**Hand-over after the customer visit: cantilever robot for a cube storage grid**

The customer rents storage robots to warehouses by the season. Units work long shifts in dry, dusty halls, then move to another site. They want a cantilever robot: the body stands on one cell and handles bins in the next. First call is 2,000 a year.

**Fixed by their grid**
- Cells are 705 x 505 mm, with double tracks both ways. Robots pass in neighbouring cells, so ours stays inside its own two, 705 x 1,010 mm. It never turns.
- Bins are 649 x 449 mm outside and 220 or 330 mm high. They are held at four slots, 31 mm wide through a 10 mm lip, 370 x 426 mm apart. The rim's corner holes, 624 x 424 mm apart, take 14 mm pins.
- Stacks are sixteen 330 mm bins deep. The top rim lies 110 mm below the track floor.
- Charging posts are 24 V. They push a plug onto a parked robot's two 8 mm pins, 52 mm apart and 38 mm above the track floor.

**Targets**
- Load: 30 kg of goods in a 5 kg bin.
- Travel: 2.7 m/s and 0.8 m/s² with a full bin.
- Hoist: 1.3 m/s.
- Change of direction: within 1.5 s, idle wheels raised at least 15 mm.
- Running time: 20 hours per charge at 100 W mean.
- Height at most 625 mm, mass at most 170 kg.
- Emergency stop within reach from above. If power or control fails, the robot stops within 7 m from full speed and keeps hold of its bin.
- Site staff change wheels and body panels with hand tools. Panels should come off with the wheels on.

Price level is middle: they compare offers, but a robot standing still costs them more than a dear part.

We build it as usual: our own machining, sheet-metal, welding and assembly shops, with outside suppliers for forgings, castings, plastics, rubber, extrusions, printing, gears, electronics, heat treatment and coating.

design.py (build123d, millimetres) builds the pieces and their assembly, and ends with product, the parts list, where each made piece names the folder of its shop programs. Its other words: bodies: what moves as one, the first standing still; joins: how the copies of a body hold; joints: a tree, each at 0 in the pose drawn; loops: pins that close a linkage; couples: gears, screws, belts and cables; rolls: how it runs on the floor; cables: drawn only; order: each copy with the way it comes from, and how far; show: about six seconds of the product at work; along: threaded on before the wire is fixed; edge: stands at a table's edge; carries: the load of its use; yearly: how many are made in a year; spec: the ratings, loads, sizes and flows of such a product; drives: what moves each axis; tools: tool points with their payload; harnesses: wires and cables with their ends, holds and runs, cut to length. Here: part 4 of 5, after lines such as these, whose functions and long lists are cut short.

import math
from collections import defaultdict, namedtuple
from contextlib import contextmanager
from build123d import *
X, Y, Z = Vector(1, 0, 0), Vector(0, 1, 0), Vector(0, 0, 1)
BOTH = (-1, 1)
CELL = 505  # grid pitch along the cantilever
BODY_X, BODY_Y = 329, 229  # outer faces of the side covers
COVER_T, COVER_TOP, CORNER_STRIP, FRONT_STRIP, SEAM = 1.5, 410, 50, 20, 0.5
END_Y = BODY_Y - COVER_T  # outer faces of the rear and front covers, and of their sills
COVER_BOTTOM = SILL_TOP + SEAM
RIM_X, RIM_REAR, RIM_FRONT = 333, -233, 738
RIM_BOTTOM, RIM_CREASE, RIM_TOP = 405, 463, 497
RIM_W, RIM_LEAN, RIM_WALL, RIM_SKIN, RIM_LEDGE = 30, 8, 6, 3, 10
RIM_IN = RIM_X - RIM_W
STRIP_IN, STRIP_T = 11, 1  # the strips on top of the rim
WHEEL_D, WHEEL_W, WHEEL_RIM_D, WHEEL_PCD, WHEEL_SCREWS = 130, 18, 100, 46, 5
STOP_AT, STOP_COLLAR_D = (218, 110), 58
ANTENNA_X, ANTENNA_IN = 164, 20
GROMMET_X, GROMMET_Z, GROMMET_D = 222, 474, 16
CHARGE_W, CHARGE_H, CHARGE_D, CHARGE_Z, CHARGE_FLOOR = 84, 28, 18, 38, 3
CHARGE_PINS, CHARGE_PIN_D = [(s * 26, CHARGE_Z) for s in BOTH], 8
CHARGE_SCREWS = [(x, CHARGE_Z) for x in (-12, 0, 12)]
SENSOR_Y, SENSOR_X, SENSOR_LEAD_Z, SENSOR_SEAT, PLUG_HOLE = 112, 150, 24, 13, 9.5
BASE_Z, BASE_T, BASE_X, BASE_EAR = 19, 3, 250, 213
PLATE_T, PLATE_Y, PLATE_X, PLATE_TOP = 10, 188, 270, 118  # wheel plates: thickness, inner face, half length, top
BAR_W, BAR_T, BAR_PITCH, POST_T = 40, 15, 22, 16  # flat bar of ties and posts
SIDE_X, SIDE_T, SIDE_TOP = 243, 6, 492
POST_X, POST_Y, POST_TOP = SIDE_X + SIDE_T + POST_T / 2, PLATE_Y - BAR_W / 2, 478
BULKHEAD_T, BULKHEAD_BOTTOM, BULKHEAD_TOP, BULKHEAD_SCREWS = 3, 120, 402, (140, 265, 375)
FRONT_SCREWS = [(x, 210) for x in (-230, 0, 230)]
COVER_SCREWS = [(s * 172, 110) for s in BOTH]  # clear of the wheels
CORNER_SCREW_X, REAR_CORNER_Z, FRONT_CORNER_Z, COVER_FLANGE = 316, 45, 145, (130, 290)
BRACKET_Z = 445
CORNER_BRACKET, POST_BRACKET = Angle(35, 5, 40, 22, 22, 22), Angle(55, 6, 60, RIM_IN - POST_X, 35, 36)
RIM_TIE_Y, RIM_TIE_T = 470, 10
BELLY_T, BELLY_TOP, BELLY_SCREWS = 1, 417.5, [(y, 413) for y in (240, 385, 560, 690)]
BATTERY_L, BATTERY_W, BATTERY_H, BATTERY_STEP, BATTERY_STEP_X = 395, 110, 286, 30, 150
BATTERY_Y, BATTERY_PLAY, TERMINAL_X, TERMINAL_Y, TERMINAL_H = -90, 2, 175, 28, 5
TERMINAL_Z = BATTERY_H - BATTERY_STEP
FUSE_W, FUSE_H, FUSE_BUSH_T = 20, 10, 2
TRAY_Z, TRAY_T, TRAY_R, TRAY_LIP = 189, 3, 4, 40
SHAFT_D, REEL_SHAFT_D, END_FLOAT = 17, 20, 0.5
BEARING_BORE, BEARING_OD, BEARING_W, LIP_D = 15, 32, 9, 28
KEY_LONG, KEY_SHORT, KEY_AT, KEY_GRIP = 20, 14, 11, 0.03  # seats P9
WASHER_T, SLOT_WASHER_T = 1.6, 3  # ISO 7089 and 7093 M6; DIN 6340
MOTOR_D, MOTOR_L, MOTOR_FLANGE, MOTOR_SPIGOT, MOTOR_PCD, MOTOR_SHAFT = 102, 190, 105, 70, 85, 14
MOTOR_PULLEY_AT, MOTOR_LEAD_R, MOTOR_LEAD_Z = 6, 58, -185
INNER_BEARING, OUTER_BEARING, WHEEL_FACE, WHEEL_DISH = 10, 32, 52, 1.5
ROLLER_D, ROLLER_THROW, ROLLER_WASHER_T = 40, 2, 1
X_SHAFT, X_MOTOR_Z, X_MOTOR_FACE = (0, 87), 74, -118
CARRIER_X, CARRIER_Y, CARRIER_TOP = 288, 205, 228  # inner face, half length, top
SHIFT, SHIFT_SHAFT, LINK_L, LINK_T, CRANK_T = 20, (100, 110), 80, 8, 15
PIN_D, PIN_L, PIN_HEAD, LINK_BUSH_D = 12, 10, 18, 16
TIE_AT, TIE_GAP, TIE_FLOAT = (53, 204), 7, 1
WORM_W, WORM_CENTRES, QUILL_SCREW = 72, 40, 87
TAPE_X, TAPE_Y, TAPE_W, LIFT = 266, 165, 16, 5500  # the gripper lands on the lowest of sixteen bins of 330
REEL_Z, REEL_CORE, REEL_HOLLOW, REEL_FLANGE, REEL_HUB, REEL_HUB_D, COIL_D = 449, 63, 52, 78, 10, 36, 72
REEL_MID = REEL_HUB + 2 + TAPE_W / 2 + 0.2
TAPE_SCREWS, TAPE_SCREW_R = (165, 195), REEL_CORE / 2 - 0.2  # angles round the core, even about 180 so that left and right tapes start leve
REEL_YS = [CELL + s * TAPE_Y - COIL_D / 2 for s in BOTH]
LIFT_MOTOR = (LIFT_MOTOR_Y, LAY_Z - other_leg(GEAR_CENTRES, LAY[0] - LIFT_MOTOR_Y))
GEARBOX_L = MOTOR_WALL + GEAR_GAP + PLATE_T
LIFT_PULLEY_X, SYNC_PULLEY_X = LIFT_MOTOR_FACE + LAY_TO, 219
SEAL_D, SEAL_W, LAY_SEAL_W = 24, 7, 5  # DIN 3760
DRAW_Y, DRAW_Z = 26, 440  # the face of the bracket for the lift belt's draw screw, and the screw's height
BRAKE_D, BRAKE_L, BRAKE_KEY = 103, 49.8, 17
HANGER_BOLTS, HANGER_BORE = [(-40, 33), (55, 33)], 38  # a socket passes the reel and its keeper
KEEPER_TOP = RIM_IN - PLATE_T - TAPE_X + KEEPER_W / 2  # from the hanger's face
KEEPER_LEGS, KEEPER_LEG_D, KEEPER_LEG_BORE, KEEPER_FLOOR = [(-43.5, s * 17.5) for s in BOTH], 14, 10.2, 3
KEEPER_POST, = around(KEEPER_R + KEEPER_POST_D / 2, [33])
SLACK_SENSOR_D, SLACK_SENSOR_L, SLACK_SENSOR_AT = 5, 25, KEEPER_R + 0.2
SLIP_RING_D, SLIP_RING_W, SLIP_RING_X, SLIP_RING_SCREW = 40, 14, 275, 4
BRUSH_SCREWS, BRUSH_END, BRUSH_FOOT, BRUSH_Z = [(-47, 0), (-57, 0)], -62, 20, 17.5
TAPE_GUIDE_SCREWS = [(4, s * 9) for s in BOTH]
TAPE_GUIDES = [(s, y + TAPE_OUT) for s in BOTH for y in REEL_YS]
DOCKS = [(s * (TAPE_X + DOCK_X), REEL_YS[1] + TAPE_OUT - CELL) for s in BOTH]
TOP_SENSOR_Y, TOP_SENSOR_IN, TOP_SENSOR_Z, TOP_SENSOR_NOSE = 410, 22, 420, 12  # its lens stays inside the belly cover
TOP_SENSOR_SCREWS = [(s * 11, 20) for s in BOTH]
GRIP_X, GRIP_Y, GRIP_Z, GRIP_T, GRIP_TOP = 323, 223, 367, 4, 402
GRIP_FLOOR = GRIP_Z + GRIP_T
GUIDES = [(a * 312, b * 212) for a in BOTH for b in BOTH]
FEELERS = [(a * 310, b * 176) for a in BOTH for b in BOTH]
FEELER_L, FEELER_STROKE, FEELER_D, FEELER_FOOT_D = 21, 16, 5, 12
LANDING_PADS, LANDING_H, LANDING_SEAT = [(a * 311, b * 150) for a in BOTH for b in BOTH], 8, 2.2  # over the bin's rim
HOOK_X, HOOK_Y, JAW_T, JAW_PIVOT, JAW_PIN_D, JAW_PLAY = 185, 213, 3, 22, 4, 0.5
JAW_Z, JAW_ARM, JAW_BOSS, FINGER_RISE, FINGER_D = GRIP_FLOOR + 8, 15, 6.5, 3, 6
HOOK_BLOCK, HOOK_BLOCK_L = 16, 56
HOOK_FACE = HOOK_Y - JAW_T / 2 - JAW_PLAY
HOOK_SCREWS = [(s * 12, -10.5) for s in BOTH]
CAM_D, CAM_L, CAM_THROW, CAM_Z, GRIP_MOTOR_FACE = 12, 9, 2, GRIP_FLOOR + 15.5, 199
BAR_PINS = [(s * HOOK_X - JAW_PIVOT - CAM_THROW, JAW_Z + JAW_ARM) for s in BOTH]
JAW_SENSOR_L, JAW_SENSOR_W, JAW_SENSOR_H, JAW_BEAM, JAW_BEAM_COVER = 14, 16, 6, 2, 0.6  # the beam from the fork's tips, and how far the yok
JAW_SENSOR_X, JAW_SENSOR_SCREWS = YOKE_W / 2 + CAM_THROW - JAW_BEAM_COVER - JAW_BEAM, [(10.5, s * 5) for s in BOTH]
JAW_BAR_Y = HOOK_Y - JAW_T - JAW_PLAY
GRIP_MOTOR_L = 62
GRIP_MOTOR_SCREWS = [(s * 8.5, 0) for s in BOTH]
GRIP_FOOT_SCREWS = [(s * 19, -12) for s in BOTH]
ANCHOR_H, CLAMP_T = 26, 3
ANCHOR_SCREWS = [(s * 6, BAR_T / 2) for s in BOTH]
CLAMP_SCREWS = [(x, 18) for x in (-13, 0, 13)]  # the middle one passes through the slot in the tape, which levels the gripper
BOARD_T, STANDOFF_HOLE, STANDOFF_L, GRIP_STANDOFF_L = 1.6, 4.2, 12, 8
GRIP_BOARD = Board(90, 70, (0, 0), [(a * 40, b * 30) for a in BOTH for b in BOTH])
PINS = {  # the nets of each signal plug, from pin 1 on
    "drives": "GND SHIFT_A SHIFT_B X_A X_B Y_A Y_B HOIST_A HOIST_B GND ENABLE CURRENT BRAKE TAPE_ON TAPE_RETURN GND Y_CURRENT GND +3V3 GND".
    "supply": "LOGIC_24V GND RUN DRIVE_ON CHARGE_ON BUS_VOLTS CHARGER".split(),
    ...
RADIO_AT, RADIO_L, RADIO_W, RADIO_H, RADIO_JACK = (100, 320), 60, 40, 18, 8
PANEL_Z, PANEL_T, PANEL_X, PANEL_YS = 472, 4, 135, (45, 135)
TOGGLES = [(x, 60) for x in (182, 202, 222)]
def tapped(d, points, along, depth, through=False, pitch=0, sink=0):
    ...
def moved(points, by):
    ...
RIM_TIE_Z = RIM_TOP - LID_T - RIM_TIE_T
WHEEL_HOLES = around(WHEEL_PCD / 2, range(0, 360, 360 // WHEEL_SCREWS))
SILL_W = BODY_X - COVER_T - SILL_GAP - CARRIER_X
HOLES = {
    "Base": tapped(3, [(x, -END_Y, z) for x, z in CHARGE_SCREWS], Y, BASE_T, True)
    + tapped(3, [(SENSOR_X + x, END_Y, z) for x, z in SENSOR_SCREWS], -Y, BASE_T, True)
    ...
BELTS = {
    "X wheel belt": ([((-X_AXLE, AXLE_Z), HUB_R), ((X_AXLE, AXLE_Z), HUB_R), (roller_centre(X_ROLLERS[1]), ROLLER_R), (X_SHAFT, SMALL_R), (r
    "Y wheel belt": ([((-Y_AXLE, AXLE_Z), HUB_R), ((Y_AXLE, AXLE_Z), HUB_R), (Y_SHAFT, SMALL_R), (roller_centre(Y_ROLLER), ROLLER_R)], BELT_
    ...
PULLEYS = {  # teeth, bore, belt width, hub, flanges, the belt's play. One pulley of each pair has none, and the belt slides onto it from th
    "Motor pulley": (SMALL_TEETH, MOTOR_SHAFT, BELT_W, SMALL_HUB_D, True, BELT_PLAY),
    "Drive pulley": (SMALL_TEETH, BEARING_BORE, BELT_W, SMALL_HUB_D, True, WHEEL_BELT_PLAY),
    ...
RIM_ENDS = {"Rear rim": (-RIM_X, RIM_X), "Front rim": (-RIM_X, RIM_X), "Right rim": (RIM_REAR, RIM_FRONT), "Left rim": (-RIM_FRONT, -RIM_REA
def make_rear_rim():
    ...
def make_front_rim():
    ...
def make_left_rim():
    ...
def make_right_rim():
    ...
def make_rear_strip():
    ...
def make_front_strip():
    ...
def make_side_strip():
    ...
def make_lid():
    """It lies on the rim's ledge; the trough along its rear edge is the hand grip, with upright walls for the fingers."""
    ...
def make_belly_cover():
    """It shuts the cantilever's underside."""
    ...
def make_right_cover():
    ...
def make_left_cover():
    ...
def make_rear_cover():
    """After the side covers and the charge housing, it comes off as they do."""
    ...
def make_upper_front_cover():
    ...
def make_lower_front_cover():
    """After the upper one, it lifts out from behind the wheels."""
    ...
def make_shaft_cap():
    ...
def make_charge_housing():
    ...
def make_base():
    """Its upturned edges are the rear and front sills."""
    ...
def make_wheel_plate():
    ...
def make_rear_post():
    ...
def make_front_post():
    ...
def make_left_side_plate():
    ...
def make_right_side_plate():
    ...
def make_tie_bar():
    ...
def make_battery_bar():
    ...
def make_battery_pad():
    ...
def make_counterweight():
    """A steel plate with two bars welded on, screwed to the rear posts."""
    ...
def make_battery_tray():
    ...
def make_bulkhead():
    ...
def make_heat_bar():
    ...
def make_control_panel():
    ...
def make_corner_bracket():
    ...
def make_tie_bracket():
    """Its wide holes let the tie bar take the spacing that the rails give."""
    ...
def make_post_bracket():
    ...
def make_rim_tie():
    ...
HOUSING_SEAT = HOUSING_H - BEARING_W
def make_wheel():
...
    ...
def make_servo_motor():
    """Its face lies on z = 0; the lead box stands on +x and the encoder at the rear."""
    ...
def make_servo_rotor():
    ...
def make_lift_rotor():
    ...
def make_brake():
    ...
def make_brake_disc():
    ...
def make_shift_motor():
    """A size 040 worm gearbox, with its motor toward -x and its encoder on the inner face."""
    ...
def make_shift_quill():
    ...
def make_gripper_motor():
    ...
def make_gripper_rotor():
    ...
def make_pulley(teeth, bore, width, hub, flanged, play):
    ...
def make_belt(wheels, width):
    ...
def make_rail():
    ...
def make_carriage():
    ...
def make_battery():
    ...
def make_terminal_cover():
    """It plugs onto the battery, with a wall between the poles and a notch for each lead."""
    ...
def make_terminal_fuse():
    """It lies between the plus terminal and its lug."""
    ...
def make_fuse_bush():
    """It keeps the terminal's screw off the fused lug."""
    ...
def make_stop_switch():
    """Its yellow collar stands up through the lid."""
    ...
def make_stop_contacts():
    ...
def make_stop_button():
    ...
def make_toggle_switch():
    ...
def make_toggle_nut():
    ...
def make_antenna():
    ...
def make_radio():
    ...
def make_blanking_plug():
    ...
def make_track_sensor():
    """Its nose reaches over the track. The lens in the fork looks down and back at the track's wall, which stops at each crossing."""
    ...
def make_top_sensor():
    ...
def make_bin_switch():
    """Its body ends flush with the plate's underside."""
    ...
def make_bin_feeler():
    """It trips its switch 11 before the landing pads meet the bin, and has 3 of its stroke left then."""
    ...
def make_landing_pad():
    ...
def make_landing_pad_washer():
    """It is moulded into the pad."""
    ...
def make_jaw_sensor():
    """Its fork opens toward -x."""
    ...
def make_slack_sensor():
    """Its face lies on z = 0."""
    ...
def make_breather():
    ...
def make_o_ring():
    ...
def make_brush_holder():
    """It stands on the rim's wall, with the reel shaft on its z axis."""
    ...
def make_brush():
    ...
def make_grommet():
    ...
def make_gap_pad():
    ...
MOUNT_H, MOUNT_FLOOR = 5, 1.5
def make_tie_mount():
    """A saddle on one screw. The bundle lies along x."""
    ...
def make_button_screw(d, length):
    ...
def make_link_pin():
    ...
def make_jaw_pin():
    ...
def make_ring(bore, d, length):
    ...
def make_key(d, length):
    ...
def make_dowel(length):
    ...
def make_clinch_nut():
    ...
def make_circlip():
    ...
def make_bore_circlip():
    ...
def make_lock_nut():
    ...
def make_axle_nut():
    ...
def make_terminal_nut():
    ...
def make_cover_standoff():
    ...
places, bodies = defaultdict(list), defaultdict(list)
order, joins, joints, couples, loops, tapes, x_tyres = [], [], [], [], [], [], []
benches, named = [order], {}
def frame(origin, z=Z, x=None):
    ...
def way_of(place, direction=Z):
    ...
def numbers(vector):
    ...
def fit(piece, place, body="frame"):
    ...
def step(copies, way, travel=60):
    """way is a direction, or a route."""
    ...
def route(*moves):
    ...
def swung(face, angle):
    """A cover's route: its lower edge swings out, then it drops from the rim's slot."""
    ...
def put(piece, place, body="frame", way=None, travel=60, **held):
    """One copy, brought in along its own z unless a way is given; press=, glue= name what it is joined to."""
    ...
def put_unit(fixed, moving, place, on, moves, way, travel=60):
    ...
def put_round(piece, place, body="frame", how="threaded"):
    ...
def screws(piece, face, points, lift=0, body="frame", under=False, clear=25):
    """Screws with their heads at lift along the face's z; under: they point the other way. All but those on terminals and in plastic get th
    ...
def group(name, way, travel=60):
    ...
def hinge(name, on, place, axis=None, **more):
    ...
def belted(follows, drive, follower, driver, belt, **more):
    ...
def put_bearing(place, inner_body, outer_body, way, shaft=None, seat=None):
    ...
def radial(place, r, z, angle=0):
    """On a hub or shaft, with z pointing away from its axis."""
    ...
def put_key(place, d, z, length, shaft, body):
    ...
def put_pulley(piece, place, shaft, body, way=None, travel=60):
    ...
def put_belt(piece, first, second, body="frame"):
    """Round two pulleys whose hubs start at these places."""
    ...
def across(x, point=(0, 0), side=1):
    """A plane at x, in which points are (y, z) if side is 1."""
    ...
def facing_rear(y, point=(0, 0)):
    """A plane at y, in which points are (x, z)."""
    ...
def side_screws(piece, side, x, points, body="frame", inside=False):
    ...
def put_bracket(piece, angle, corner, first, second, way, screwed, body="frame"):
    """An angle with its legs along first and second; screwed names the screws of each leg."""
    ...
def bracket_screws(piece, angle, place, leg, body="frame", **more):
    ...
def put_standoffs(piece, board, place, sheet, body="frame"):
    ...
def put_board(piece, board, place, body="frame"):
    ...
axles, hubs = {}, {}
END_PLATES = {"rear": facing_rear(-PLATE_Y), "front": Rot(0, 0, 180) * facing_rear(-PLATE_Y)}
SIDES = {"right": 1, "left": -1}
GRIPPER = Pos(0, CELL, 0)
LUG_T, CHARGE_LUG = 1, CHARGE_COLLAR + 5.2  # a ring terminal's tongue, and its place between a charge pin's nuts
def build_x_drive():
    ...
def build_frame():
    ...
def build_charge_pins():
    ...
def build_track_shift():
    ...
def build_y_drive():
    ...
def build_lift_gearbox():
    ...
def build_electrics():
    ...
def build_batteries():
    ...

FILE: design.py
def build_covers():
    for place in END_PLATES.values():
        step([fit("Cover standoff", place * Pos(*point, PLATE_T)) for point in COVER_SCREWS], way_of(place), 20)
    with group("rear cover", swung(Y * -END_Y, 4)):
        cover = put("Rear cover", facing_rear(COVER_T - END_Y))
        put("Shaft cap", facing_rear(-END_Y, X_SHAFT), glue=cover)
        for side in BOTH:
            put("Clinch nut", frame((side * CORNER_SCREW_X, COVER_T - END_Y, REAR_CORNER_Z), Y, X), press=cover)
    put("Charge housing", facing_rear(-END_Y, (0, CHARGE_Z)))
    screws("Button screw M3x6", facing_rear(-END_Y), CHARGE_SCREWS, CHARGE_FLOOR)
    for where, side in SIDES.items():
        with group(f"{where} cover", swung(X * side * BODY_X, 9)):
            cover = put(f"{where.capitalize()} cover", Pos())
            put("Corner standoff", frame((side * CORNER_SCREW_X, END_Y - FRONT_STRIP - COVER_T, FRONT_CORNER_Z), Y, X), way=-Y, travel=30, press=cover)
    put("Lower front cover", Pos(), way=route(Y * 2, Z * (WHEEL_D - COVER_BOTTOM + 2), Y * 60))
    put("Upper front cover", Pos(), way=Y)
    screws("Button screw M3x5", Pos(), FRONT_SCREWS, BULKHEAD_TOP + COVER_T)


def screw_covers():
    for place, face, z in zip(END_PLATES.values(), (BODY_Y, END_Y), (REAR_CORNER_Z, FRONT_CORNER_Z)):
        screws("Cover screw M4x8", place, COVER_SCREWS, END_Y - PLATE_Y)
        screws("Cover screw M3x5", place, [(s * CORNER_SCREW_X, z) for s in BOTH], face - PLATE_Y)


def build_wheels():
    for name, place in hubs.items():
        with group(f"{name} tyre", way_of(place), 40):
            wheel = put("Wheel", place, name)
            tyre = put("Tyre", place * Pos(0, 0, WHEEL_FACE - WHEEL_W / 2), name, overmould=wheel)
        screws("Countersunk screw M5x16", place, WHEEL_HOLES, WHEEL_FACE - WHEEL_DISH, name)
        if abs(way_of(place).Y) > 0.5:
            x_tyres.append([name, tyre])


def put_hanger(piece, wall, side):
    """One end of a reel shaft: the hanger with its bush, and the keeper and its post round the reel."""
    centre, face = tuple(wall.position)[1:], wall * Pos(0, 0, PLATE_T)
    with group(f"{piece.lower()} {len(places[piece]) + 1}", X * side):
        plate = put(piece, across(side * (RIM_IN - PLATE_T / 2) - PLATE_T / 2, centre))
        put("Insulating bush", wall, press=plate)
        if plate in TIES:
            put_mounts(plate)
    put("Tape keeper", face, way=-Y)
    screws("Button screw M4x10", face, KEEPER_LEGS, KEEPER_FLOOR, clear=KEEPER_TOP)
    foot = Pos(0, *KEEPER_POST) * face
    put("Keeper post", foot, way=Y)
    screws("Cap screw M4x40", foot, [(0, 0)], KEEPER_TOP)


def put_reel_shaft(piece, name, y, way):
    axis, walls = frame((0, y, REEL_Z), X, Z), [across(side * RIM_IN, (y, REEL_Z), -side) for side in BOTH]
    rear = y == REEL_YS[0]
    with group(piece.lower(), way, 100):
        shaft = put(piece, axis, name)
        put_pulley("Reel pulley" if rear else "Plain reel pulley", axis * Pos(0, 0, SYNC_PULLEY_X), shaft, name, X, 100)
        if rear:
            put_pulley("Lift pulley", axis * Pos(0, 0, LIFT_PULLEY_X) * Rot(180, 0, 0), shaft, name, -X, 150)
        reels = {}
        for side in BOTH:
            place = frame((side * (TAPE_X - REEL_MID), y, REEL_Z), X * side, Z)
            put_key(place, REEL_SHAFT_D, KEY_LONG / 2, KEY_LONG, shaft, name)
            reels[side] = put("Reel", place, name)
            for angle in (90, 180):  # they hold the reel along its shaft; the key carries the torque
                put("Cup point screw M5x8", radial(place, REEL_SHAFT_D / 2 + 8, REEL_HUB / 2, angle), name, travel=12)
            for angle in TAPE_SCREWS:  # through the tape's dimpled end; about four turns stay on the core at full depth
                put("Countersunk screw M3x6", radial(place, TAPE_SCREW_R, REEL_MID, angle), name, travel=20)
            drop = [side * TAPE_X, y + COIL_D / 2]
            tapes.append([["frame", [*drop, REEL_Z], [0, 0, -1]], ["gripper", [*drop, GRIP_FLOOR + ANCHOR_H], [0, 0, -1]]])
        ring = axis * Pos(0, 0, SLIP_RING_X)
        put("Slip ring", ring, name)
        put("Set screw M4x8", radial(ring, REEL_SHAFT_D / 2 + 8, SLIP_RING_SCREW), name, travel=14)
        for side, wall in zip(BOTH, walls):
            put_bearing(wall * Pos(0, 0, HOUSING_SEAT), name, "frame", X * side, shaft)
            put_hanger("Rear hanger" if rear else "Front hanger", wall, side)
            coil = put_round("Tape coil", wall * Pos(0, 0, RIM_IN - TAPE_X - TAPE_W / 2), name, "wound")
            joins.append([coil, reels[side], "linked"])
    for side in BOTH:
        side_screws("Flange screw M6x20", side, RIM_IN - PLATE_T, moved(HANGER_BOLTS, (y, REEL_Z)), inside=True)
    return axis


def build_cantilever():
    with group("cantilever", Z, 160):
        put("Rear rim", frame((0, RIM_REAR, 0), Z, X))
        for where, side in SIDES.items():
            put(f"{where.capitalize()} rim", frame((side * RIM_X, 0, 0), Z, Y * side), way=X * side)
        put("Front rim", frame((0, RIM_FRONT, 0), Z, -X), way=Y)
        for y, s in zip((RIM_REAR, RIM_FRONT), BOTH):
            for side in BOTH:
                put_bracket("Corner bracket", CORNER_BRACKET, (side * RIM_IN, y - s * RIM_W, BRACKET_Z), X * -side, Y * -s, -Z, ["Cap screw M5x12"] * 2)
        on_wall = [None, "Cap screw M5x12"]
        on_posts = [put_bracket("Post bracket", POST_BRACKET, (side * RIM_IN, s * (PLATE_Y - BAR_W), BRACKET_Z), X * -side, Y * -s, X * -side, on_wall) for side in BOTH for s in BOTH]
        under_tie = [put_bracket("Corner bracket", CORNER_BRACKET, (side * RIM_IN, RIM_TIE_Y, RIM_TIE_Z), X * -side, -Z, X * -side, on_wall) for side in BOTH]
        put("Rim tie", Pos(0, RIM_TIE_Y, RIM_TIE_Z))
        for place in under_tie:
            bracket_screws("Cap screw M5x12", CORNER_BRACKET, place, 0)
        for piece in ("Right rim-1", "Rear rim-1", "Rim tie-1"):
            put_mounts(piece)
        for piece, rim in (("Rear strip", "Rear rim"), ("Front strip", "Front rim"), ("Side strip", "Right rim"), ("Side strip", "Left rim")):
            put(piece, places[rim][0] * Pos(sum(RIM_ENDS[rim]) / 2, 0, RIM_TOP - STRIP_T), glue=f"{rim}-1")
        rear = put_reel_shaft("Rear reel shaft", "hoist", REEL_YS[0], route(Y * -12, Z * -100))
        front = put_reel_shaft("Front reel shaft", "front reels", REEL_YS[1], route(Y * -34, Z * -100))
        belted("front reels", "hoist", "Plain reel pulley-1", "Reel pulley-1", put_belt("Reel belt", *places["Reel pulley"], *places["Plain reel pulley"]))
        for y in REEL_YS:
            wall = across(RIM_IN, (y, REEL_Z), -1)
            put_unit("Brush holder", "Brush", wall, "frame", "frame", route(Y * -36, X * -15, Z * 70))
            screws("Cap screw M4x25", wall, BRUSH_SCREWS, BRUSH_FOOT)
            put("Slack sensor", facing_rear(y - SLACK_SENSOR_AT, (TAPE_X, REEL_Z)), travel=15)
        place = Pos(RIM_IN, TOP_SENSOR_Y, TOP_SENSOR_Z)
        put("Sensor bracket", place, way=-X, travel=20)
        side_screws("Button screw M4x8", 1, RIM_IN - 3, moved(TOP_SENSOR_SCREWS, (TOP_SENSOR_Y, TOP_SENSOR_Z)), inside=True)
        put("Top sensor", place * Pos(-TOP_SENSOR_IN, 0, 0))
        put("Grommet", frame((GROMMET_X, RIM_REAR + RIM_W, GROMMET_Z), Y, X), travel=20)
        put("Antenna", Pos(ANTENNA_X, RIM_REAR + ANTENNA_IN, RIM_TOP))
        put("Blanking plug", Pos(-ANTENNA_X, RIM_REAR + ANTENNA_IN, RIM_TOP))
    for place in on_posts:
        bracket_screws("Cap screw M6x20", POST_BRACKET, place, 0, clear=80)
    belted("lay shaft", "hoist", "Lay pulley-1", "Lift pulley-1", put_belt("Lift belt", places["Lay pulley"][0], places["Lift pulley"][0]))
    screws("Cap screw M5x25", facing_rear(DRAW_Y), [(CORNER_BRACKET.second - SIDE_X, DRAW_Z)], CORNER_BRACKET.t)  # it draws the gearbox back, and stays as its stop
    with group("belly cover", -Z):
        put("Belly cover", Pos())
        for side, y in TAPE_GUIDES:
            place = frame((side * TAPE_X, y, RIM_BOTTOM + BELLY_T), Z, X * side)
            put("Tape guide", place)
            screws("Button screw M3x8", place, TAPE_GUIDE_SCREWS, -BELLY_T, under=True)
    for side in BOTH:
        side_screws("Button screw M4x6", side, RIM_IN - BELLY_T, BELLY_SCREWS, inside=True)
    hinge("hoist", "frame", rear, -X, range=[0, round(LIFT / TAPE_RATE)])
    hinge("front reels", "frame", front, -X)
    wire_cantilever("Lift belt-1")


TAPE_RATE = math.pi * (REEL_CORE + COIL_D) / 2 / 360  # mm a degree; the coil shrinks as it pays out, and its mean diameter is taken


def put_jaws(where, side):
    """One long side of the gripper: motor, eccentric, bar and two pairs of jaws."""
    cam, bar, out = f"{where} grip", f"{where} jaw bar", way_of(side, Y)
    foot = side * Pos(0, GRIP_MOTOR_FACE, GRIP_FLOOR)
    motor = side * frame((0, GRIP_MOTOR_FACE, CAM_Z), Y, -X)
    put("Gripper motor bracket", foot, "gripper")
    screws("Button screw M4x6", foot, GRIP_FOOT_SCREWS, 2, "gripper")
    named[cam] = put_unit("Gripper motor", "Gripper rotor", motor, "gripper", cam, -out, 30)
    screws("Button screw M3x6", motor, GRIP_MOTOR_SCREWS, 2, "gripper")
    with group(cam, out, 30):
        put("Eccentric", motor * Pos(CAM_THROW, 0, 4), cam)
        put("Set screw M3x6", radial(motor, 7.5, 6.8), cam, travel=10)
    hinge(cam, "gripper", motor, -out)  # open at 0 and locked at 180, in the middle of the arcs in which its sensors are dark
    face, blocks = side * facing_rear(HOOK_Y + JAW_T / 2), [side * Pos(s * HOOK_X, HOOK_FACE, GRIP_FLOOR) for s in BOTH]
    point = lambda x, z, y=HOOK_Y: numbers((side * Pos(x, y, z)).position)
    with group(bar, out, 70):
        put("Jaw bar", face * Pos(0, 0, JAW_T + JAW_PLAY), bar)
        for k, s in enumerate(BOTH):
            lead, trail = f"{where} leading jaw {k + 1}", f"{where} trailing jaw {k + 1}"
            pivots = {lead: s * HOOK_X - JAW_PIVOT, trail: s * HOOK_X + JAW_PIVOT}
            put("Leading jaw", face * Pos(pivots[lead], JAW_Z), lead, out)
            put("Jaw pin", face * Pos(*BAR_PINS[k], JAW_T), lead)
            put("Hook block", blocks[k], "gripper", -out)
            for jaw, x in pivots.items():
                if jaw == trail:
                    put("Trailing jaw", face * Pos(x, JAW_Z), trail, out)
                put("Jaw pin", side * frame((x, HOOK_FACE, JAW_Z), Y, X), "gripper")
                hinge(jaw, "gripper", side * Pos(x, HOOK_Y, JAW_Z), out)
            along = way_of(side, Vector(-JAW_PIVOT, 0, FINGER_RISE).normalized())
            loops.append({"type": "slot", "between": [trail, lead], "at": point(s * HOOK_X, JAW_Z + FINGER_RISE), "axis": numbers(out), "along": numbers(along)})
    for place in blocks:
        screws("Cap screw M4x20", place, HOOK_SCREWS, HOOK_BLOCK, "gripper")
    for s, state in zip(BOTH, ("open", "locked")):
        place = side * frame((s * JAW_SENSOR_X, JAW_BAR_Y, GRIP_FLOOR), Z, X * s)
        named[where, state] = put("Jaw sensor", place, "gripper", route(way_of(place, X) * 8, out * 40))
        screws("Button screw M3x10", place, JAW_SENSOR_SCREWS, JAW_SENSOR_H, "gripper")
    hinge(bar, f"{where} leading jaw 1", Pos(point(*BAR_PINS[0], JAW_BAR_Y)), out)
    loops.append({"between": [bar, f"{where} leading jaw 2"], "at": point(*BAR_PINS[1], JAW_BAR_Y), "axis": numbers(out)})
    loops.append({"type": "slot", "between": [bar, cam], "at": point(-CAM_THROW, CAM_Z, JAW_BAR_Y), "axis": numbers(out), "along": [0, 0, 1]})


def build_gripper():
    joints.append({"name": "lift", "type": "cord", "on": "frame", "moves": "gripper", "at": [0, CELL, REEL_Z], "axis": [0, 0, -1], "range": [0, LIFT]})
    couples.append({"follows": "lift", "drive": "hoist", "ratio": TAPE_RATE, "drum": "Tape coil-1"})
    with group("gripper", -Z, 100):
        plate = put("Gripper plate", GRIPPER * Pos(0, 0, GRIP_Z), "gripper")
        put_standoffs("Gripper standoff", GRIP_BOARD, GRIPPER * Pos(0, 0, GRIP_Z), plate, "gripper")
        for where, side in (("front", GRIPPER), ("rear", GRIPPER * Rot(0, 0, 180))):
            put_jaws(where, side)
            for s in BOTH:
                place = side * Pos(s * TAPE_X, TAPE_Y, GRIP_FLOOR)
                put("Tape anchor", place, "gripper")
                screws("Button screw M5x16", place, ANCHOR_SCREWS, -GRIP_T, "gripper", under=True)
                put("Tape clamp", place * facing_rear(0), "gripper")
                inner, *others = CLAMP_SCREWS[::s]
                screws("Cap screw M4x16", place * facing_rear(0), others, CLAMP_T, "gripper")
                named["lug", place.position.X > 0, where == "front"], = screws("Cap screw M4x16", place * facing_rear(0), [inner], CLAMP_T + LUG_T, "gripper")
        for k, point in enumerate(FEELERS, 1):
            place, feeler = GRIPPER * Pos(*point, GRIP_Z), f"feeler {k}"
            pair = [put("Bin switch", place, "gripper"), put("Bin feeler", place, feeler, -Z)]  # the rod with its foot screws into the switch from below
            joints.append({"name": feeler, "type": "slide", "on": "gripper", "moves": feeler, "at": numbers(place.position), "axis": [0, 0, 1],
                           "range": [0, FEELER_STROKE], "holds_by": pair})  # the switch's own spring holds it out
        for point in LANDING_PADS:
            put_unit("Landing pad", "Landing pad washer", GRIPPER * Pos(*point, GRIP_Z), "gripper", "gripper", -Z)
        screws("Button screw M3x6", GRIPPER, LANDING_PADS, GRIP_Z - LANDING_SEAT, "gripper", under=True)
        put_board("Gripper board", GRIP_BOARD, GRIPPER * Pos(0, 0, GRIP_Z + GRIP_STANDOFF_L), "gripper")
        wire_gripper(put_mounts(plate, "gripper"))
        for point in GUIDES:
            put("Gripper post", GRIPPER * Pos(*point, GRIP_FLOOR), "gripper")
            put("Guide pin", GRIPPER * Pos(*point, GRIP_Z), "gripper", -Z)
        with group("gripper cover", Z):
            put("Gripper cover", GRIPPER, "gripper")
            step([fit("Docking cone", GRIPPER * Pos(*point, GRIP_TOP), "gripper") for point in DOCKS], Z)
            screws("Button screw M4x8", GRIPPER, DOCKS, GRIP_TOP - COVER_T, "gripper", under=True)
        screws("Button screw M4x8", GRIPPER, GUIDES, GRIP_TOP, "gripper")
        for point in GUIDES:  # the hoist's upper stop: they meet the rim's underside
            put("Buffer", GRIPPER * Pos(*point, GRIP_TOP), "gripper", glue="Gripper cover-1")


def build_lid():
    put("Lid", Pos(), "lid")
    joints.append({"name": "lid", "type": "slide", "on": "frame", "moves": "lid", "at": [0, CELL / 2, RIM_TOP], "axis": [0, 0, 1], "range": [0, 60], "loose": True})


# Wiring
TIES = {  # for each piece: the way its face looks, its wall (0 takes blind holes), and each tie's place, the way the bundle runs, and the bundle's diameter
    "Base-1": (Z, BASE_T, {
        "floor 1": ((190, 122, BASE_Z), X, 9), "floor 2": ((85, 122, BASE_Z), X, 9), "floor 3": ((26, 60, BASE_Z), Y, 9), "floor 4": ((26, -40, BASE_Z), Y, 9),
        "floor 5": ((75, -132, BASE_Z), Y, 9), "x sensor 1": ((SENSOR_X, 172, BASE_Z), Y, 3.5),
    }),
    "Wheel plate-2": (-Y, PLATE_T, {
        "encoders 1": ((-115, PLATE_Y, 109), X, 4.5), "encoders 2": ((-45, PLATE_Y, 109), X, 9), "encoders 3": ((88, PLATE_Y, 109), X, 9), "x sensor 2": ((187, PLATE_Y, 104), Z, 3.5),
    }),
    "Bulkhead-1": (-Y, BULKHEAD_T, {
        "y motor 1": ((-58, PLATE_Y, 132), X, 10.5), "y encoder 1": ((82, PLATE_Y, 154), X, 4.5), "y sensor 5": ((82, PLATE_Y, 170), X, 3.5),
        "hoist motor 1": ((0, PLATE_Y, 388), Z, 10.5), "hoist encoder 1": ((44, PLATE_Y, 388), Z, 4.5), "hoist encoder 2": ((44, PLATE_Y, 280), Z, 4.5),
        "hoist encoder 3": ((82, PLATE_Y, 188), X, 4.5), "tapes 1": ((24, PLATE_Y, 360), Z, 4),
        "tapes 2": ((85, PLATE_Y, 388), X, 4), "tapes 3": ((200, PLATE_Y, 388), X, 4),
    }),
    "Right side plate-1": (-X, SIDE_T, {
        "charge 1": ((SIDE_X, 146, 205), Z, 9), "charge 2": ((SIDE_X, 146, 75), Z, 9), "battery 1": ((SIDE_X, -62, 428), Y, 10.5), "battery 2": ((SIDE_X, -2, 428), Y, 10.5),
        "panel 1": ((SIDE_X, 72, 412), Z, 5), "panel 2": ((SIDE_X, 125, 372), Y, 5), "top sensor 3": ((SIDE_X, 177, 372), Z, 5.5),
        "corner 1": ((SIDE_X, 177, 280), Z, 8), "corner 2": ((SIDE_X, 177, 250), Z, 8), "coax 1": ((SIDE_X, 0, 398), Y, 2), "coax 2": ((SIDE_X, -135, 398), Y, 2),
    }),
    "Control panel-1": (-Z, PANEL_T, {f"battery {k}": ((x, 108, PANEL_Z - PANEL_T), Y, 10.5) for k, x in ((3, 176), (4, 146))}),
    "Front post-2": (Y, 0, {"top sensor 4": ((POST_X, PLATE_Y, 455), Z, 5.5), "tapes 4": ((POST_X, PLATE_Y, 412), X, 4)}),
    "Rear rim-1": (Y, RIM_WALL, {"coax 3": ((234, RIM_REAR + RIM_W, 436), Z, 2)}),
    "Left side plate-1": (-X, SIDE_T, {"brake 1": ((-SIDE_X - SIDE_T, 118, 294), Z, 4)}),
    "Carrier-1": (-X, PLATE_T, {"y sensor 1": ((CARRIER_X, 72, 58), Z, 3.5), "y sensor 2": ((CARRIER_X, 72, 160), Z, 3.5)}),
    "Tie bar-1": (Y, 0, {f"y sensor {k}": ((x, TIE_AT[0] + BAR_T / 2, TIE_AT[1]), X, 3.5) for k, x in ((3, 228), (4, 110))}),
    "Right rim-1": (-X, RIM_WALL, {
        **{f"top sensor {k}": ((RIM_IN, y, 482), Y, 5) for k, y in ((1, 400), (2, 226))},
        **{f"tapes {k}": ((RIM_IN, y, 426), Y, 2) for k, y in ((5, 230), (6, 370), (7, 455), (8, 525))},
    }),
    "Rear hanger-2": (-X, PLATE_T, {"over reel": ((RIM_IN - PLATE_T, REEL_YS[0], 484), Y, 5)}),
    "Rim tie-1": (-Z, RIM_TIE_T, {"slack 1": ((254, RIM_TIE_Y, RIM_TIE_Z), Y, 3)}),
    "Gripper plate-1": (Z, GRIP_T, {
        f"{where} {name}": ((s * x, CELL + s * y, GRIP_FLOOR), along, 3)
        for where, s in SIDES.items()
        for name, x, y, along in (("1", 85, 0, X), ("2", 175, 0, X), ("a", 220, -90, Y), ("b", 220, 90, Y), ("jaws", 0, 85, Y), ("open", -48, 170, Y), ("locked", 48, 170, Y))
    }),
}
COLOURS = "red black white yellow blue green orange violet grey".split()
POWER_WIRE, THINNER_WIRE = "AWG10 silicone", "AWG12 silicone"
ties, harnesses = {}, []


def put_mounts(on, body="frame"):
    """Screws the tie mounts to a copy, and adds their threads to its piece."""
    normal, wall, mounts = TIES[on]
    piece, number = on.split("-")
    for name, (point, along, d) in mounts.items():
        place = frame(point, normal, along)
        spot = places[piece][int(number) - 1].inverse() * place
        HOLES[piece] = HOLES[piece] + tapped(3, [numbers(spot.position)], Vector(numbers(-way_of(spot))), wall or 6, bool(wall))
        ties[name] = {"tie": put("Tie mount", place, body, travel=10), "at": numbers(Vector(point) + normal * (MOUNT_H + d / 2 + 0.2)), "along": numbers(along)}
        screw, = screws("Button screw M3x5", place, [(0, 0)], MOUNT_FLOOR, body)
    return screw


def plug(board, ref, **more):
    return {"board": f"{board} board-1", "ref": ref, **more}


def end(on, by, at, out, row=None, **more):
    return {"on": on, "by": by, "at": numbers(at), "out": numbers(Vector(out).normalized()), **({} if row is None else {"row": numbers(row)}), **more}


def servo_lead(copy, place, offset):
    return end(copy, "lead", (place * Pos(MOTOR_LEAD_R, offset, MOTOR_LEAD_Z)).position, -way_of(place), way_of(place, Y), **({"pitch": 6} if offset > 0 else {}))


def harness(name, after, ends, *runs, cover=None, forks=None, **content):
    """A run lists its ends and ties, the free lengths between them, and points that the fitter leads it through."""
    holds = {stop: ties[stop] for run in runs for stop in run if isinstance(stop, str) and stop in ties}
    holds |= {fork: {"at": numbers(at), "along": numbers(along)} for fork, (at, along) in (forks or {}).items()}
    runs = [[stop if isinstance(stop, (str, int)) else numbers(stop) for stop in run] for run in runs]
    harnesses.append({"name": name, "after": after, "ends": ends, "holds": holds, "runs": [{"via": run, "cover": cover} if cover else run for run in runs], **content})


def pin_for_pin(nets, first, second, size, amps):
    return [[net, f"{first}.{k}", f"{second}.{k}", f"{size} {COLOURS[k - 1]}", amps] for k, net in enumerate(nets, 1)]


def signal_cable(name, first, second):
    kind = "4x0.14 screened robot cable" if "encoder" in name else "3x0.14 robot cable"
    return {"kind": kind, "from": first, "to": second, "cores": [[net, str(k), str(k), COLOURS[k - 1], 0.03] for k, net in enumerate(PINS[name], 1)]}


def wire_drives(after):
    servos = {"x": ("Servo motor-1", places["Servo motor"][0]), "y": ("Servo motor-2", places["Servo motor"][1]), "hoist": ("Lift motor-1", places["Lift motor"][0])}
    keyed = "labelled with the name of its socket"
    for name, ref, way in (
        ("x", "J3", [140, (-140, 160, 136)]),
        ("y", "J4", [66, "y motor 1", 220, (-10, 150, 140), (0, 85, 146)]),
        ("hoist", "J5", [95, "hoist motor 1", 120, (14, 140, 426)]),
    ):
        nets = ("Y_SENSED" if name == "y" else f"{name.upper()}_MB", f"{name.upper()}_MA")
        wires = [[net, f"board.{k}", f"motor.{k}", f"{POWER_WIRE} {colour}", 38] for k, net, colour in zip((1, 2), nets, ("black", "red"))]
        harness(f"{name.capitalize()} motor", after, {"board": plug("Power", ref, keyed=keyed), "motor": servo_lead(*servos[name], 7)}, ["board", *way, "motor"], wires=wires)
    harness("Shift motor", after, {"board": plug("Power", "J2"), "motor": end("Shift motor-1", "lead", (-195, SHIFT_SHAFT[0] + 50, 75), Y, X, pitch=6)}, ["board", 120, "motor"],
            wires=[[net, f"board.{k}", f"motor.{k}", f"{THINNER_WIRE} {colour}", 12] for k, net, colour in ((1, "SHIFT_MB", "black"), (2, "SHIFT_FUSED", "red"))])
    harness("Brake", after, {"board": plug("Power", "J6"), "brake": end("Brake-1", "lead", (-277, LIFT_MOTOR[0] + BRAKE_D / 2, LIFT_MOTOR[1]), Y, X)},
            ["board", 150, (-246, 116, 268), "brake 1", 85, (-275, 148, 335), "brake"], cover="sleeve", wires=pin_for_pin(["BRAKE_COIL", "GND"], "board", "brake", "AWG22", 1.05))
    for name, ref, lead, way in (
        ("hoist encoder", "J3", servo_lead(*servos["hoist"], -8), [37, "hoist encoder 3", 115, "hoist encoder 2", 115, "hoist encoder 1", 145, (36, 125, 422)]),
        ("y encoder", "J5", servo_lead(*servos["y"], -8), [37, "y encoder 1", 185, (24, 120, 150)]),
        ("y sensor", "J4", end("Track sensor-2", "lead", (CARRIER_X + SILL_W, SENSOR_Y, SENSOR_LEAD_Z), -X),
         [38, "y sensor 5", 195, (35, 124, 190), "y sensor 4", 121, "y sensor 3", 80, "y sensor 2", 104, "y sensor 1", 110, (270, 98, 28), (CARRIER_X, SENSOR_Y, SENSOR_LEAD_Z)]),
        ("x sensor", "J8", end("Track sensor-1", "lead", (SENSOR_X, END_Y, SENSOR_LEAD_Z), -Y), [36, "x sensor 2", 115, (165, 150, 48), "x sensor 1", 59]),
    ):
        harness(name.capitalize(), after, {"board": plug("CPU", ref, keyed=keyed), "lead": lead}, ["board", *way, "lead"], cables=[signal_cable(name, "board", "lead")])
    ends = {
        "shift plug": plug("CPU", "J6", keyed=keyed), "x plug": plug("CPU", "J7", keyed=keyed), "x": servo_lead(*servos["x"], -8),
        "shift": end("Shift motor-1", "lead", (WORM_W + 6 - SIDE_X, SHIFT_SHAFT[0] + 25, SHIFT_SHAFT[1]), Y),
    }
    harness("X and shift encoders", after, ends, ["shift plug", 68, "encoders 3", 136, "encoders 2", 72, "encoders 1", 85, "shift"], ["encoders 3", 86, "x plug"], ["encoders 2", 150, (-95, 135, 126), "x"],
            cables=[signal_cable(f"{name} encoder", f"{name} plug", name) for name in ("x", "shift")])


def wire_boards(after):
    harness("Drive supply", after, {"fuses": plug("Fuse", "J3"), "bridges": plug("Power", "J1")}, ["fuses", 62, "bridges"],
            wires=[[net, f"fuses.{k}", f"bridges.{k}", f"{POWER_WIRE} {colour}", 40] for k, net, colour in ((1, "GND", "black"), (2, "+24V", "red"))])
    harness("Logic supply", after, {"fuses": plug("Fuse", "J6"), "cpu": plug("CPU", "J1")}, ["fuses", 52, "cpu"], wires=pin_for_pin(PINS["supply"], "fuses", "cpu", "AWG24", 0.2))
    harness("Bridge signals", after, {"bridges": plug("Power", "J8", exit=[1, 0, 0]), "cpu": plug("CPU", "J2", exit=[-1, 0, 0])}, ["bridges", 138, "cpu"],
            cables=[{"kind": "ribbon 20-way", "from": "bridges", "to": "cpu", "amps": 0.02}])
    harness("Stop button", after, {"fuses": plug("Fuse", "J5"), "stop": end("Stop contacts-1", "ferrule", (*STOP_AT, PANEL_Z - 40), -Z, X, pitch=10)}, ["fuses", 90, "stop"],
            wires=pin_for_pin(["STOP_FEED", "LOGIC_24V"], "fuses", "stop", "AWG22", 0.4))
    rings = {name: end(f"Charge pin-{k}", "ring M6", (x, CHARGE_LUG - PLATE_Y, z), out, Y) for k, (name, out, (x, z)) in enumerate(zip(("minus", "plus"), ((3, 0, 2), (3, 0, -1)), CHARGE_PINS), 1)}
    harness("Charge pins", after, {"fuses": plug("Fuse", "J4"), **rings},
            ["fuses", 125, (180, 148, 258), "charge 1", 133, "charge 2", 85, "floor 1", 108, "floor 2", 100, "floor 3", 103, "floor 4", 115, "floor 5", 74, "plus"], ["floor 5", 130, (35, -168, 58), "minus"],
            wires=[["GND", "fuses.1", "minus.1", f"{THINNER_WIRE} black", 21], ["CHARGE", "fuses.2", "plus.1", f"{THINNER_WIRE} red", 21]])


def wire_batteries(after):
    for s, name, ref, nets, runs in (
        (-1, "Rear", "J2", ("MID", "BATTERY"), [["fuses", 88, "battery 3", 147, (186, 62, 432), "battery 2", 61, "battery 1", 94, "plus"], ["battery 1", 144, (228, -140, 436), "minus"]]),
        (1, "Front", "J1", ("GND", "MID"), [["fuses", 88, "battery 4", 106, (160, 50, 450), "fork", 80, (218, 15, 455), "plus"], ["fork", 148, (230, -25, 450), "minus"]]),
    ):
        rings = {
            pole: end(screw, lug, (TERMINAL_X, BATTERY_Y + s * BATTERY_W / 2 + b * TERMINAL_Y, TRAY_Z + TERMINAL_Z + lift), X, Z)
            for pole, screw, b, lug, lift in zip(("minus", "plus"), named["terminals", s], BOTH, ("ring M6", "ring M8"), (0, FUSE_H))
        }
        harness(f"{name} battery", after, {"fuses": plug("Fuse", ref, keyed="either battery may take either socket"), **rings}, *runs,
                forks={"fork": ((192, 36, 452), X)} if s > 0 else None,
                wires=[[nets[0], "fuses.1", "minus.1", f"{POWER_WIRE} black", 40], [nets[1], "fuses.2", "plus.1", f"{POWER_WIRE} red", 40]])


def wire_cantilever(after):
    brushes = {name: end(f"Brush holder-{k}", "spade 2.8", (RIM_IN - BRUSH_FOOT / 2, y + BRUSH_END, REEL_Z), -Y) for k, (name, y) in enumerate(zip(("rear", "front"), REEL_YS), 1)}
    harness("Tape supply", after, {"board": plug("Power", "J7"), **brushes},
            ["board", 78, "tapes 1", 80, "tapes 2", 118, "tapes 3", 70, "tapes 4", 75, "tapes 5", 150, (290, 262, 417), (290, 330, 418), "tapes 6", 97, (294, TOP_SENSOR_Y, 414), "tapes 7", 73, "tapes 8", 48, "front"],
            ["tapes 4", 75, "rear"],
            wires=[["TAPE", "board.1", "rear.1", "AWG22 red", 1], ["TAPE_RETURN", "board.2", "front.1", "AWG22 black", 1]])
    ends = {
        "panel": plug("CPU", "J9"), "radio plug": plug("CPU", "J10"), "sensor plug": plug("CPU", "J11"), "slack plug": plug("CPU", "J12"),
        "radio": end("Radio-1", "JST PH 4", (SIDE_X - RADIO_H / 2, RADIO_AT[0] + RADIO_L / 2, RADIO_AT[1]), Y, Z),
        "sensor": end("Top sensor-1", "lead", (RIM_IN - TOP_SENSOR_IN, TOP_SENSOR_Y, TOP_SENSOR_Z + 18), Z),
        **{f"tape {k}": end(f"Slack sensor-{k}", "lead", (TAPE_X, y - SLACK_SENSOR_AT - SLACK_SENSOR_L, REEL_Z), -Y, X) for k, y in enumerate(REEL_YS, 1)},
        **{f"switch {k}": end(f"Toggle switch-{k}", "solder", (*point, PANEL_Z - PANEL_T - 12), -Z, Y, pitch=4.7) for k, point in enumerate(TOGGLES, 1)},
    }
    harness("Panel, radio and hoist sensors", after, ends,
            ["panel", 85, "corner 2", 31, "corner 1", 125, "panel 2", 80, "panel 1", 80, (205, 64, 446), "switch 1"], ["panel 1", 65, "switch 2"], ["panel 1", 55, "switch 3"],
            ["corner 2", 60, "radio plug"], ["corner 2", 46, "sensor plug"], ["corner 1", 70, "radio"],
            ["corner 1", 95, "top sensor 3", 95, "top sensor 4", 70, "top sensor 2", 81, (283, 264, 484), "over reel", 99, (283, 358, 484), "top sensor 1", 58, "sensor"],
            ["corner 2", 40, "slack plug"], ["top sensor 4", 60, "tape 1"], ["top sensor 1", 90, "slack 1", 120, "tape 2"],
            wires=[[net, f"panel.{k + 1}", f"switch {k // 3 + 1}.{k % 3 + 1}", f"AWG26 {COLOURS[k]}", 0.01] for k, net in enumerate(PINS["panel"])]
            + [[net, f"slack plug.{k + 1}", f"tape {k // 3 + 1}.{k % 3 + 1}", f"AWG26 {COLOURS[k % 3]}", 0.01] for k, net in enumerate(PINS["slack"])]
            + pin_for_pin(PINS["radio"], "radio plug", "radio", "AWG26", 0.15),
            cables=[signal_cable("top sensor", "sensor plug", "sensor")])
    ends = {
        "radio": end("Radio-1", "SMA", (SIDE_X - RADIO_H / 2, RADIO_AT[0] - RADIO_L / 2 - RADIO_JACK, RADIO_AT[1]), -Y),
        "antenna": end("Antenna-1", "lead", (ANTENNA_X, RIM_REAR + ANTENNA_IN, RIM_TOP - 6), -Z),
    }
    harness("Antenna", after, ends, ["radio", 105, "coax 1", 138, "coax 2", 80, "coax 3", 130, (228, -190, 466), (GROMMET_X, RIM_REAR + RIM_W, GROMMET_Z), (195, -219, 470), "antenna"],
            cables=[{"kind": "coax", "d": 1.8, "from": "radio", "to": "antenna"}])

def wire_gripper(after):
    for half, side, where, motor, refs, switches in ((GRIPPER, "front", "right", 1, ("J3", "J1"), (3, 4)), (GRIPPER * Rot(0, 0, 180), "rear", "left", 2, ("J4", "J2"), (2, 1))):
        def spot(*point):
            return (half * Pos(*point)).position

        x, y = way_of(half, X), way_of(half, Y)
        lead = end(f"Gripper motor-{motor}", "lead", spot(0, GRIP_MOTOR_FACE - GRIP_MOTOR_L, CAM_Z), -y, x)
        keyed = "each lead reaches its own edge of the board only"
        ends = {"board": plug("Gripper", refs[0], keyed=keyed), "motor": lead}
        for state, s in zip(("open", "locked"), BOTH):
            ends[state] = end(named[side, state], "lead", spot(s * (JAW_SENSOR_X + JAW_SENSOR_L), JAW_BAR_Y, GRIP_FLOOR + JAW_SENSOR_H / 2), x * s, y)
        goes_to = [f"{name}.{k + 1}" for name, pins in (("motor", 6), ("open", 3), ("locked", 3)) for k in range(pins)]
        harness(f"{side.capitalize()} jaws", after, ends,
                ["board", 52, f"{where} jaws", 55, "motor"], *[[f"{where} jaws", 105, f"{where} {state}", 55, state] for state in ("open", "locked")],
                wires=[[net, f"board.{k + 1}", goes_to[k], f"AWG26 {COLOURS[k if k < 6 else k % 3]}", 0.4 if k < 6 else 0.02] for k, net in enumerate(PINS[f"{side} grip"])])
        ends = {"board": plug("Gripper", refs[1], keyed=keyed)}
        for corner, s, switch in zip("ab", BOTH, switches):
            clamp = spot(TAPE_X + CLAMP_SCREWS[0][0], s * (TAPE_Y - CLAMP_T), GRIP_FLOOR + CLAMP_SCREWS[0][1])
            ends[f"tape {corner}"] = end(named["lug", clamp.X > 0, clamp.Y > CELL], "ring M4", clamp, -x, y * -s)
            ends[f"switch {corner}"] = end(f"Bin switch-{switch}", "lead", spot(FEELERS[-1][0], s * (FEELERS[-1][1] - 6), GRIP_FLOOR + 10), y * -s, x)
        goes_to = ["switch a.1", "switch a.2", "tape a.1", "tape b.1", "switch b.2", "switch b.1"]
        harness(f"Gripper's {where} end", after, ends,
                ["board", 39, f"{where} 1", 92, f"{where} 2"],
                *[[f"{where} 2", 115, f"{where} {corner}", 90, f"tape {corner}"] for corner in "ab"], *[[f"{where} {corner}", 135, f"switch {corner}"] for corner in "ab"],
                wires=[[net, f"board.{k + 1}", goes_to[k], f"AWG24 {COLOURS[k]}", 0.5] for k, net in enumerate(PINS[f"{where} end"])])


build_x_drive()
build_frame()
build_charge_pins()
build_track_shift()
build_y_drive()
build_lift_gearbox()
build_electrics()
build_batteries()
build_cantilever()
build_covers()
build_wheels()
screw_covers()
build_gripper()
build_lid()


def copies(piece, shape):
    return [place * shape for place in places[piece]]


if __name__ == "__main__":
    assembly = Compound(children=[
        *copies("Base", make_base()),  # Base
        *copies("X shaft", make_x_shaft()),  # X shaft
        *copies("Wheel plate", make_wheel_plate()),  # Wheel plate
        *copies("Bearing cartridge", make_bearing_cartridge()),  # Bearing cartridge
        *copies("Stub axle", make_stub_axle()),  # Stub axle
        *copies("Motor foot", make_motor_foot()),  # Motor foot
        *copies("Rear post", make_rear_post()),  # Rear post
        *copies("Front post", make_front_post()),  # Front post
        *copies("Left side plate", make_left_side_plate()),  # Left side plate
        *copies("Right side plate", make_right_side_plate()),  # Right side plate
        *copies("Wheel hub", make_wheel_hub()),  # Wheel hub
        *copies("Bearing spacer", make_bearing_spacer()),  # Bearing spacer
        *copies("Roller", make_roller()),  # Roller
        *copies("Roller bush", make_roller_bush()),  # Roller bush
        *copies("Charge bush", make_charge_bush()),  # Charge bush
        *copies("Charge pin", make_charge_pin()),  # Charge pin
        *copies("Shift shaft", make_shift_shaft()),  # Shift shaft
        *copies("Bearing housing", make_bearing_housing()),  # Bearing housing
        *copies("Crank", make_crank()),  # Crank
        *copies("Link", make_link()),  # Link
        *copies("Carrier", make_carrier()),  # Carrier
        *copies("Right sill", make_right_sill()),  # Right sill
        *copies("Y shaft", make_y_shaft()),  # Y shaft
        *copies("Motor plate", make_motor_plate()),  # Motor plate
        *copies("Motor spacer", make_motor_spacer()),  # Motor spacer
        *copies("Tie bar", make_tie_bar()),  # Tie bar
        *copies("Left sill", make_left_sill()),  # Left sill
        *copies("Tie bracket", make_tie_bracket()),  # Tie bracket
        *copies("Gearbox motor plate", make_gearbox_motor_plate()),  # Gearbox motor plate
        *copies("Pinion", make_pinion()),  # Pinion
        *copies("Lay shaft", make_lay_shaft()),  # Lay shaft
        *copies("Gear", make_gear()),  # Gear
        *copies("Gearbox brake plate", make_gearbox_brake_plate()),  # Gearbox brake plate
        *copies("Gearbox case", make_gearbox_case()),  # Gearbox case
        *copies("Bulkhead", make_bulkhead()),  # Bulkhead
        *copies("Heat bar", make_heat_bar()),  # Heat bar
        *copies("Power board", make_power_board()),  # Power board
        *copies("Fuse board", make_fuse_board()),  # Fuse board
        *copies("CPU board", make_cpu_board()),  # CPU board
        *copies("Control panel", make_control_panel()),  # Control panel
        *copies("Battery tray", make_battery_tray()),  # Battery tray
        *copies("Corner bracket", make_corner_bracket()),  # Corner bracket
        *copies("Battery bar", make_battery_bar()),  # Battery bar
        *copies("Battery pad", make_battery_pad()),  # Battery pad
        *copies("Counterweight", make_counterweight()),  # Counterweight
        *copies("Rear rim", make_rear_rim()),  # Rear rim
        *copies("Right rim", make_right_rim()),  # Right rim
        *copies("Left rim", make_left_rim()),  # Left rim
        *copies("Front rim", make_front_rim()),  # Front rim
        *copies("Post bracket", make_post_bracket()),  # Post bracket
        *copies("Rim tie", make_rim_tie()),  # Rim tie
        *copies("Rear strip", make_rear_strip()),  # Rear strip
        *copies("Front strip", make_front_strip()),  # Front strip
        *copies("Side strip", make_side_strip()),  # Side strip
        *copies("Rear reel shaft", make_rear_reel_shaft()),  # Rear reel shaft
        *copies("Reel", make_reel()),  # Reel
        *copies("Slip ring", make_slip_ring()),  # Slip ring
        *copies("Rear hanger", make_rear_hanger()),  # Rear hanger
        *copies("Front hanger", make_front_hanger()),  # Front hanger
        *copies("Insulating bush", make_insulating_bush()),  # Insulating bush
        *copies("Tape keeper", make_tape_keeper()),  # Tape keeper
        *copies("Keeper post", make_keeper_post()),  # Keeper post
        *copies("Front reel shaft", make_front_reel_shaft()),  # Front reel shaft
        *copies("Sensor bracket", make_sensor_bracket()),  # Sensor bracket
        *copies("Belly cover", make_belly_cover()),  # Belly cover
        *copies("Tape guide", make_tape_guide()),  # Tape guide
        *copies("Rear cover", make_rear_cover()),  # Rear cover
        *copies("Shaft cap", make_shaft_cap()),  # Shaft cap
        *copies("Charge housing", make_charge_housing()),  # Charge housing
        *copies("Right cover", make_right_cover()),  # Right cover
        *copies("Left cover", make_left_cover()),  # Left cover
        *copies("Lower front cover", make_lower_front_cover()),  # Lower front cover
        *copies("Upper front cover", make_upper_front_cover()),  # Upper front cover
        *copies("Wheel", make_wheel()),  # Wheel
        *copies("Tyre", make_tyre()),  # Tyre
        *copies("Gripper plate", make_gripper_plate()),  # Gripper plate
        *copies("Gripper motor bracket", make_gripper_motor_bracket()),  # Gripper motor bracket
        *copies("Eccentric", make_eccentric()),  # Eccentric
        *copies("Jaw bar", make_jaw_bar()),  # Jaw bar
        *copies("Leading jaw", make_leading_jaw()),  # Leading jaw
        *copies("Hook block", make_hook_block()),  # Hook block
        *copies("Trailing jaw", make_trailing_jaw()),  # Trailing jaw
        *copies("Tape anchor", make_tape_anchor()),  # Tape anchor
        *copies("Tape clamp", make_tape_clamp()),  # Tape clamp
        *copies("Gripper board", make_gripper_board()),  # Gripper board
        *copies("Gripper post", make_gripper_post()),  # Gripper post
        *copies("Guide pin", make_guide_pin()),  # Guide pin
        *copies("Gripper cover", make_gripper_cover()),  # Gripper cover
        *copies("Docking cone", make_docking_cone()),  # Docking cone
        *copies("Lid", make_lid()),  # Lid
        *copies("Key 20", make_key(SHAFT_D, KEY_LONG)),  # Key 20
        *copies("Shaft pulley", make_pulley(*PULLEYS["Shaft pulley"])),  # Shaft pulley
        *copies("Bearing inner ring", make_ring(BEARING_BORE, 20.4, BEARING_W)),  # Bearing inner ring
        *copies("Bearing outer ring", make_ring(21, BEARING_OD, BEARING_W)),  # Bearing outer ring
        *copies("Bore circlip", make_bore_circlip()),  # Bore circlip
        *copies("Axle nut", make_axle_nut()),  # Axle nut
        *copies("Servo motor", make_servo_motor()),  # Servo motor
        *copies("Servo rotor", make_servo_rotor()),  # Servo rotor
        *copies("Motor pulley", make_pulley(*PULLEYS["Motor pulley"])),  # Motor pulley
        *copies("Motor belt", make_belt(*BELTS["Motor belt"])),  # Motor belt
        *copies("Rail", make_rail()),  # Rail
        *copies("Carriage", make_carriage()),  # Carriage
        *copies("Drive pulley", make_pulley(*PULLEYS["Drive pulley"])),  # Drive pulley
        *copies("Circlip", make_circlip()),  # Circlip
        *copies("Roller washer", make_ring(6.4, 18, ROLLER_WASHER_T)),  # Roller washer
        *copies("X wheel belt", make_belt(*BELTS["X wheel belt"])),  # X wheel belt
        *copies("Track sensor", make_track_sensor()),  # Track sensor
        *copies("Tie mount", make_tie_mount()),  # Tie mount
        *copies("Terminal nut", make_terminal_nut()),  # Terminal nut
        *copies("Shift motor", make_shift_motor()),  # Shift motor
        *copies("Shift quill", make_shift_quill()),  # Shift quill
        *copies("Washer", make_ring(6.4, 12, WASHER_T)),  # Washer
        *copies("Slot washer", make_ring(6.4, 17, SLOT_WASHER_T)),  # Slot washer
        *copies("Large washer", make_ring(6.4, 18, WASHER_T)),  # Large washer
        *copies("Shim", make_ring(15.1, 20.8, 1)),  # Shim
        *copies("Key 14", make_key(SHAFT_D, KEY_SHORT)),  # Key 14
        *copies("Link bush", make_ring(PIN_D, LINK_BUSH_D + 0.03, LINK_T)),  # Link bush
        *copies("Link pin", make_link_pin()),  # Link pin
        *copies("Y wheel belt", make_belt(*BELTS["Y wheel belt"])),  # Y wheel belt
        *copies("Lift motor", make_servo_motor()),  # Lift motor
        *copies("Lift rotor", make_lift_rotor()),  # Lift rotor
        *copies("Shaft seal", make_ring(MOTOR_SHAFT, SEAL_D + 0.05, SEAL_W)),  # Shaft seal
        *copies("Lay shaft seal", make_ring(BEARING_BORE, SEAL_D + 0.05, LAY_SEAL_W)),  # Lay shaft seal
        *copies("O-ring", make_o_ring()),  # O-ring
        *copies("Breather", make_breather()),  # Breather
        *copies("Brake", make_brake()),  # Brake
        *copies("Brake disc", make_brake_disc()),  # Brake disc
        *copies("Lay pulley", make_pulley(*PULLEYS["Lay pulley"])),  # Lay pulley
        *copies("Board standoff", make_ring(3, STANDOFF_HOLE, STANDOFF_L)),  # Board standoff
        *copies("Gap pad", make_gap_pad()),  # Gap pad
        *copies("Stop switch", make_stop_switch()),  # Stop switch
        *copies("Stop button", make_stop_button()),  # Stop button
        *copies("Stop contacts", make_stop_contacts()),  # Stop contacts
        *copies("Toggle switch", make_toggle_switch()),  # Toggle switch
        *copies("Toggle nut", make_toggle_nut()),  # Toggle nut
        *copies("Radio", make_radio()),  # Radio
        *copies("Lock nut", make_lock_nut()),  # Lock nut
        *copies("Battery", make_battery()),  # Battery
        *copies("Terminal fuse", make_terminal_fuse()),  # Terminal fuse
        *copies("Fuse bush", make_fuse_bush()),  # Fuse bush
        *copies("Terminal cover", make_terminal_cover()),  # Terminal cover
        *copies("Reel key", make_key(REEL_SHAFT_D, KEY_LONG)),  # Reel key
        *copies("Reel pulley", make_pulley(*PULLEYS["Reel pulley"])),  # Reel pulley
        *copies("Plain reel pulley", make_pulley(*PULLEYS["Plain reel pulley"])),  # Plain reel pulley
        *copies("Lift pulley", make_pulley(*PULLEYS["Lift pulley"])),  # Lift pulley
        *copies("Tape coil", make_ring(REEL_CORE, COIL_D, TAPE_W)),  # Tape coil
        *copies("Reel belt", make_belt(*BELTS["Reel belt"])),  # Reel belt
        *copies("Brush holder", make_brush_holder()),  # Brush holder
        *copies("Brush", make_brush()),  # Brush
        *copies("Top sensor", make_top_sensor()),  # Top sensor
        *copies("Slack sensor", make_slack_sensor()),  # Slack sensor
        *copies("Grommet", make_grommet()),  # Grommet
        *copies("Antenna", make_antenna()),  # Antenna
        *copies("Blanking plug", make_blanking_plug()),  # Blanking plug
        *copies("Lift belt", make_belt(*BELTS["Lift belt"])),  # Lift belt
        *copies("Cover standoff", make_cover_standoff()),  # Cover standoff
        *copies("Corner standoff", make_ring(3, STANDOFF_HOLE, FRONT_STRIP)),  # Corner standoff
        *copies("Clinch nut", make_clinch_nut()),  # Clinch nut
        *copies("Gripper standoff", make_ring(3, STANDOFF_HOLE, GRIP_STANDOFF_L)),  # Gripper standoff
        *copies("Gripper motor", make_gripper_motor()),  # Gripper motor
        *copies("Gripper rotor", make_gripper_rotor()),  # Gripper rotor
        *copies("Jaw pin", make_jaw_pin()),  # Jaw pin
        *copies("Bin switch", make_bin_switch()),  # Bin switch
        *copies("Bin feeler", make_bin_feeler()),  # Bin feeler
        *copies("Landing pad", make_landing_pad()),  # Landing pad
        *copies("Landing pad washer", make_landing_pad_washer()),  # Landing pad washer
        *copies("Jaw sensor", make_jaw_sensor()),  # Jaw sensor
        *copies("Buffer", make_ring(8, 16, RIM_BOTTOM - GRIP_TOP)),  # Buffer
        *copies("Dowel 20", make_dowel(20)),  # Dowel 20
        *copies("Dowel 45", make_dowel(GEARBOX_L)),  # Dowel 45
        *copies("Button screw M3x5", make_button_screw(3, 5)),  # Button screw M3x5
        *copies("Button screw M3x6", make_button_screw(3, 6)),  # Button screw M3x6
        *copies("Button screw M3x8", make_button_screw(3, 8)),  # Button screw M3x8
        *copies("Button screw M3x10", make_button_screw(3, 10)),  # Button screw M3x10
        *copies("Button screw M4x10", make_button_screw(4, 10)),  # Button screw M4x10
        *copies("Button screw M4x6", make_button_screw(4, 6)),  # Button screw M4x6
        *copies("Button screw M4x8", make_button_screw(4, 8)),  # Button screw M4x8
        *copies("Button screw M5x10", make_button_screw(5, 10)),  # Button screw M5x10
        *copies("Button screw M5x12", make_button_screw(5, 12)),  # Button screw M5x12
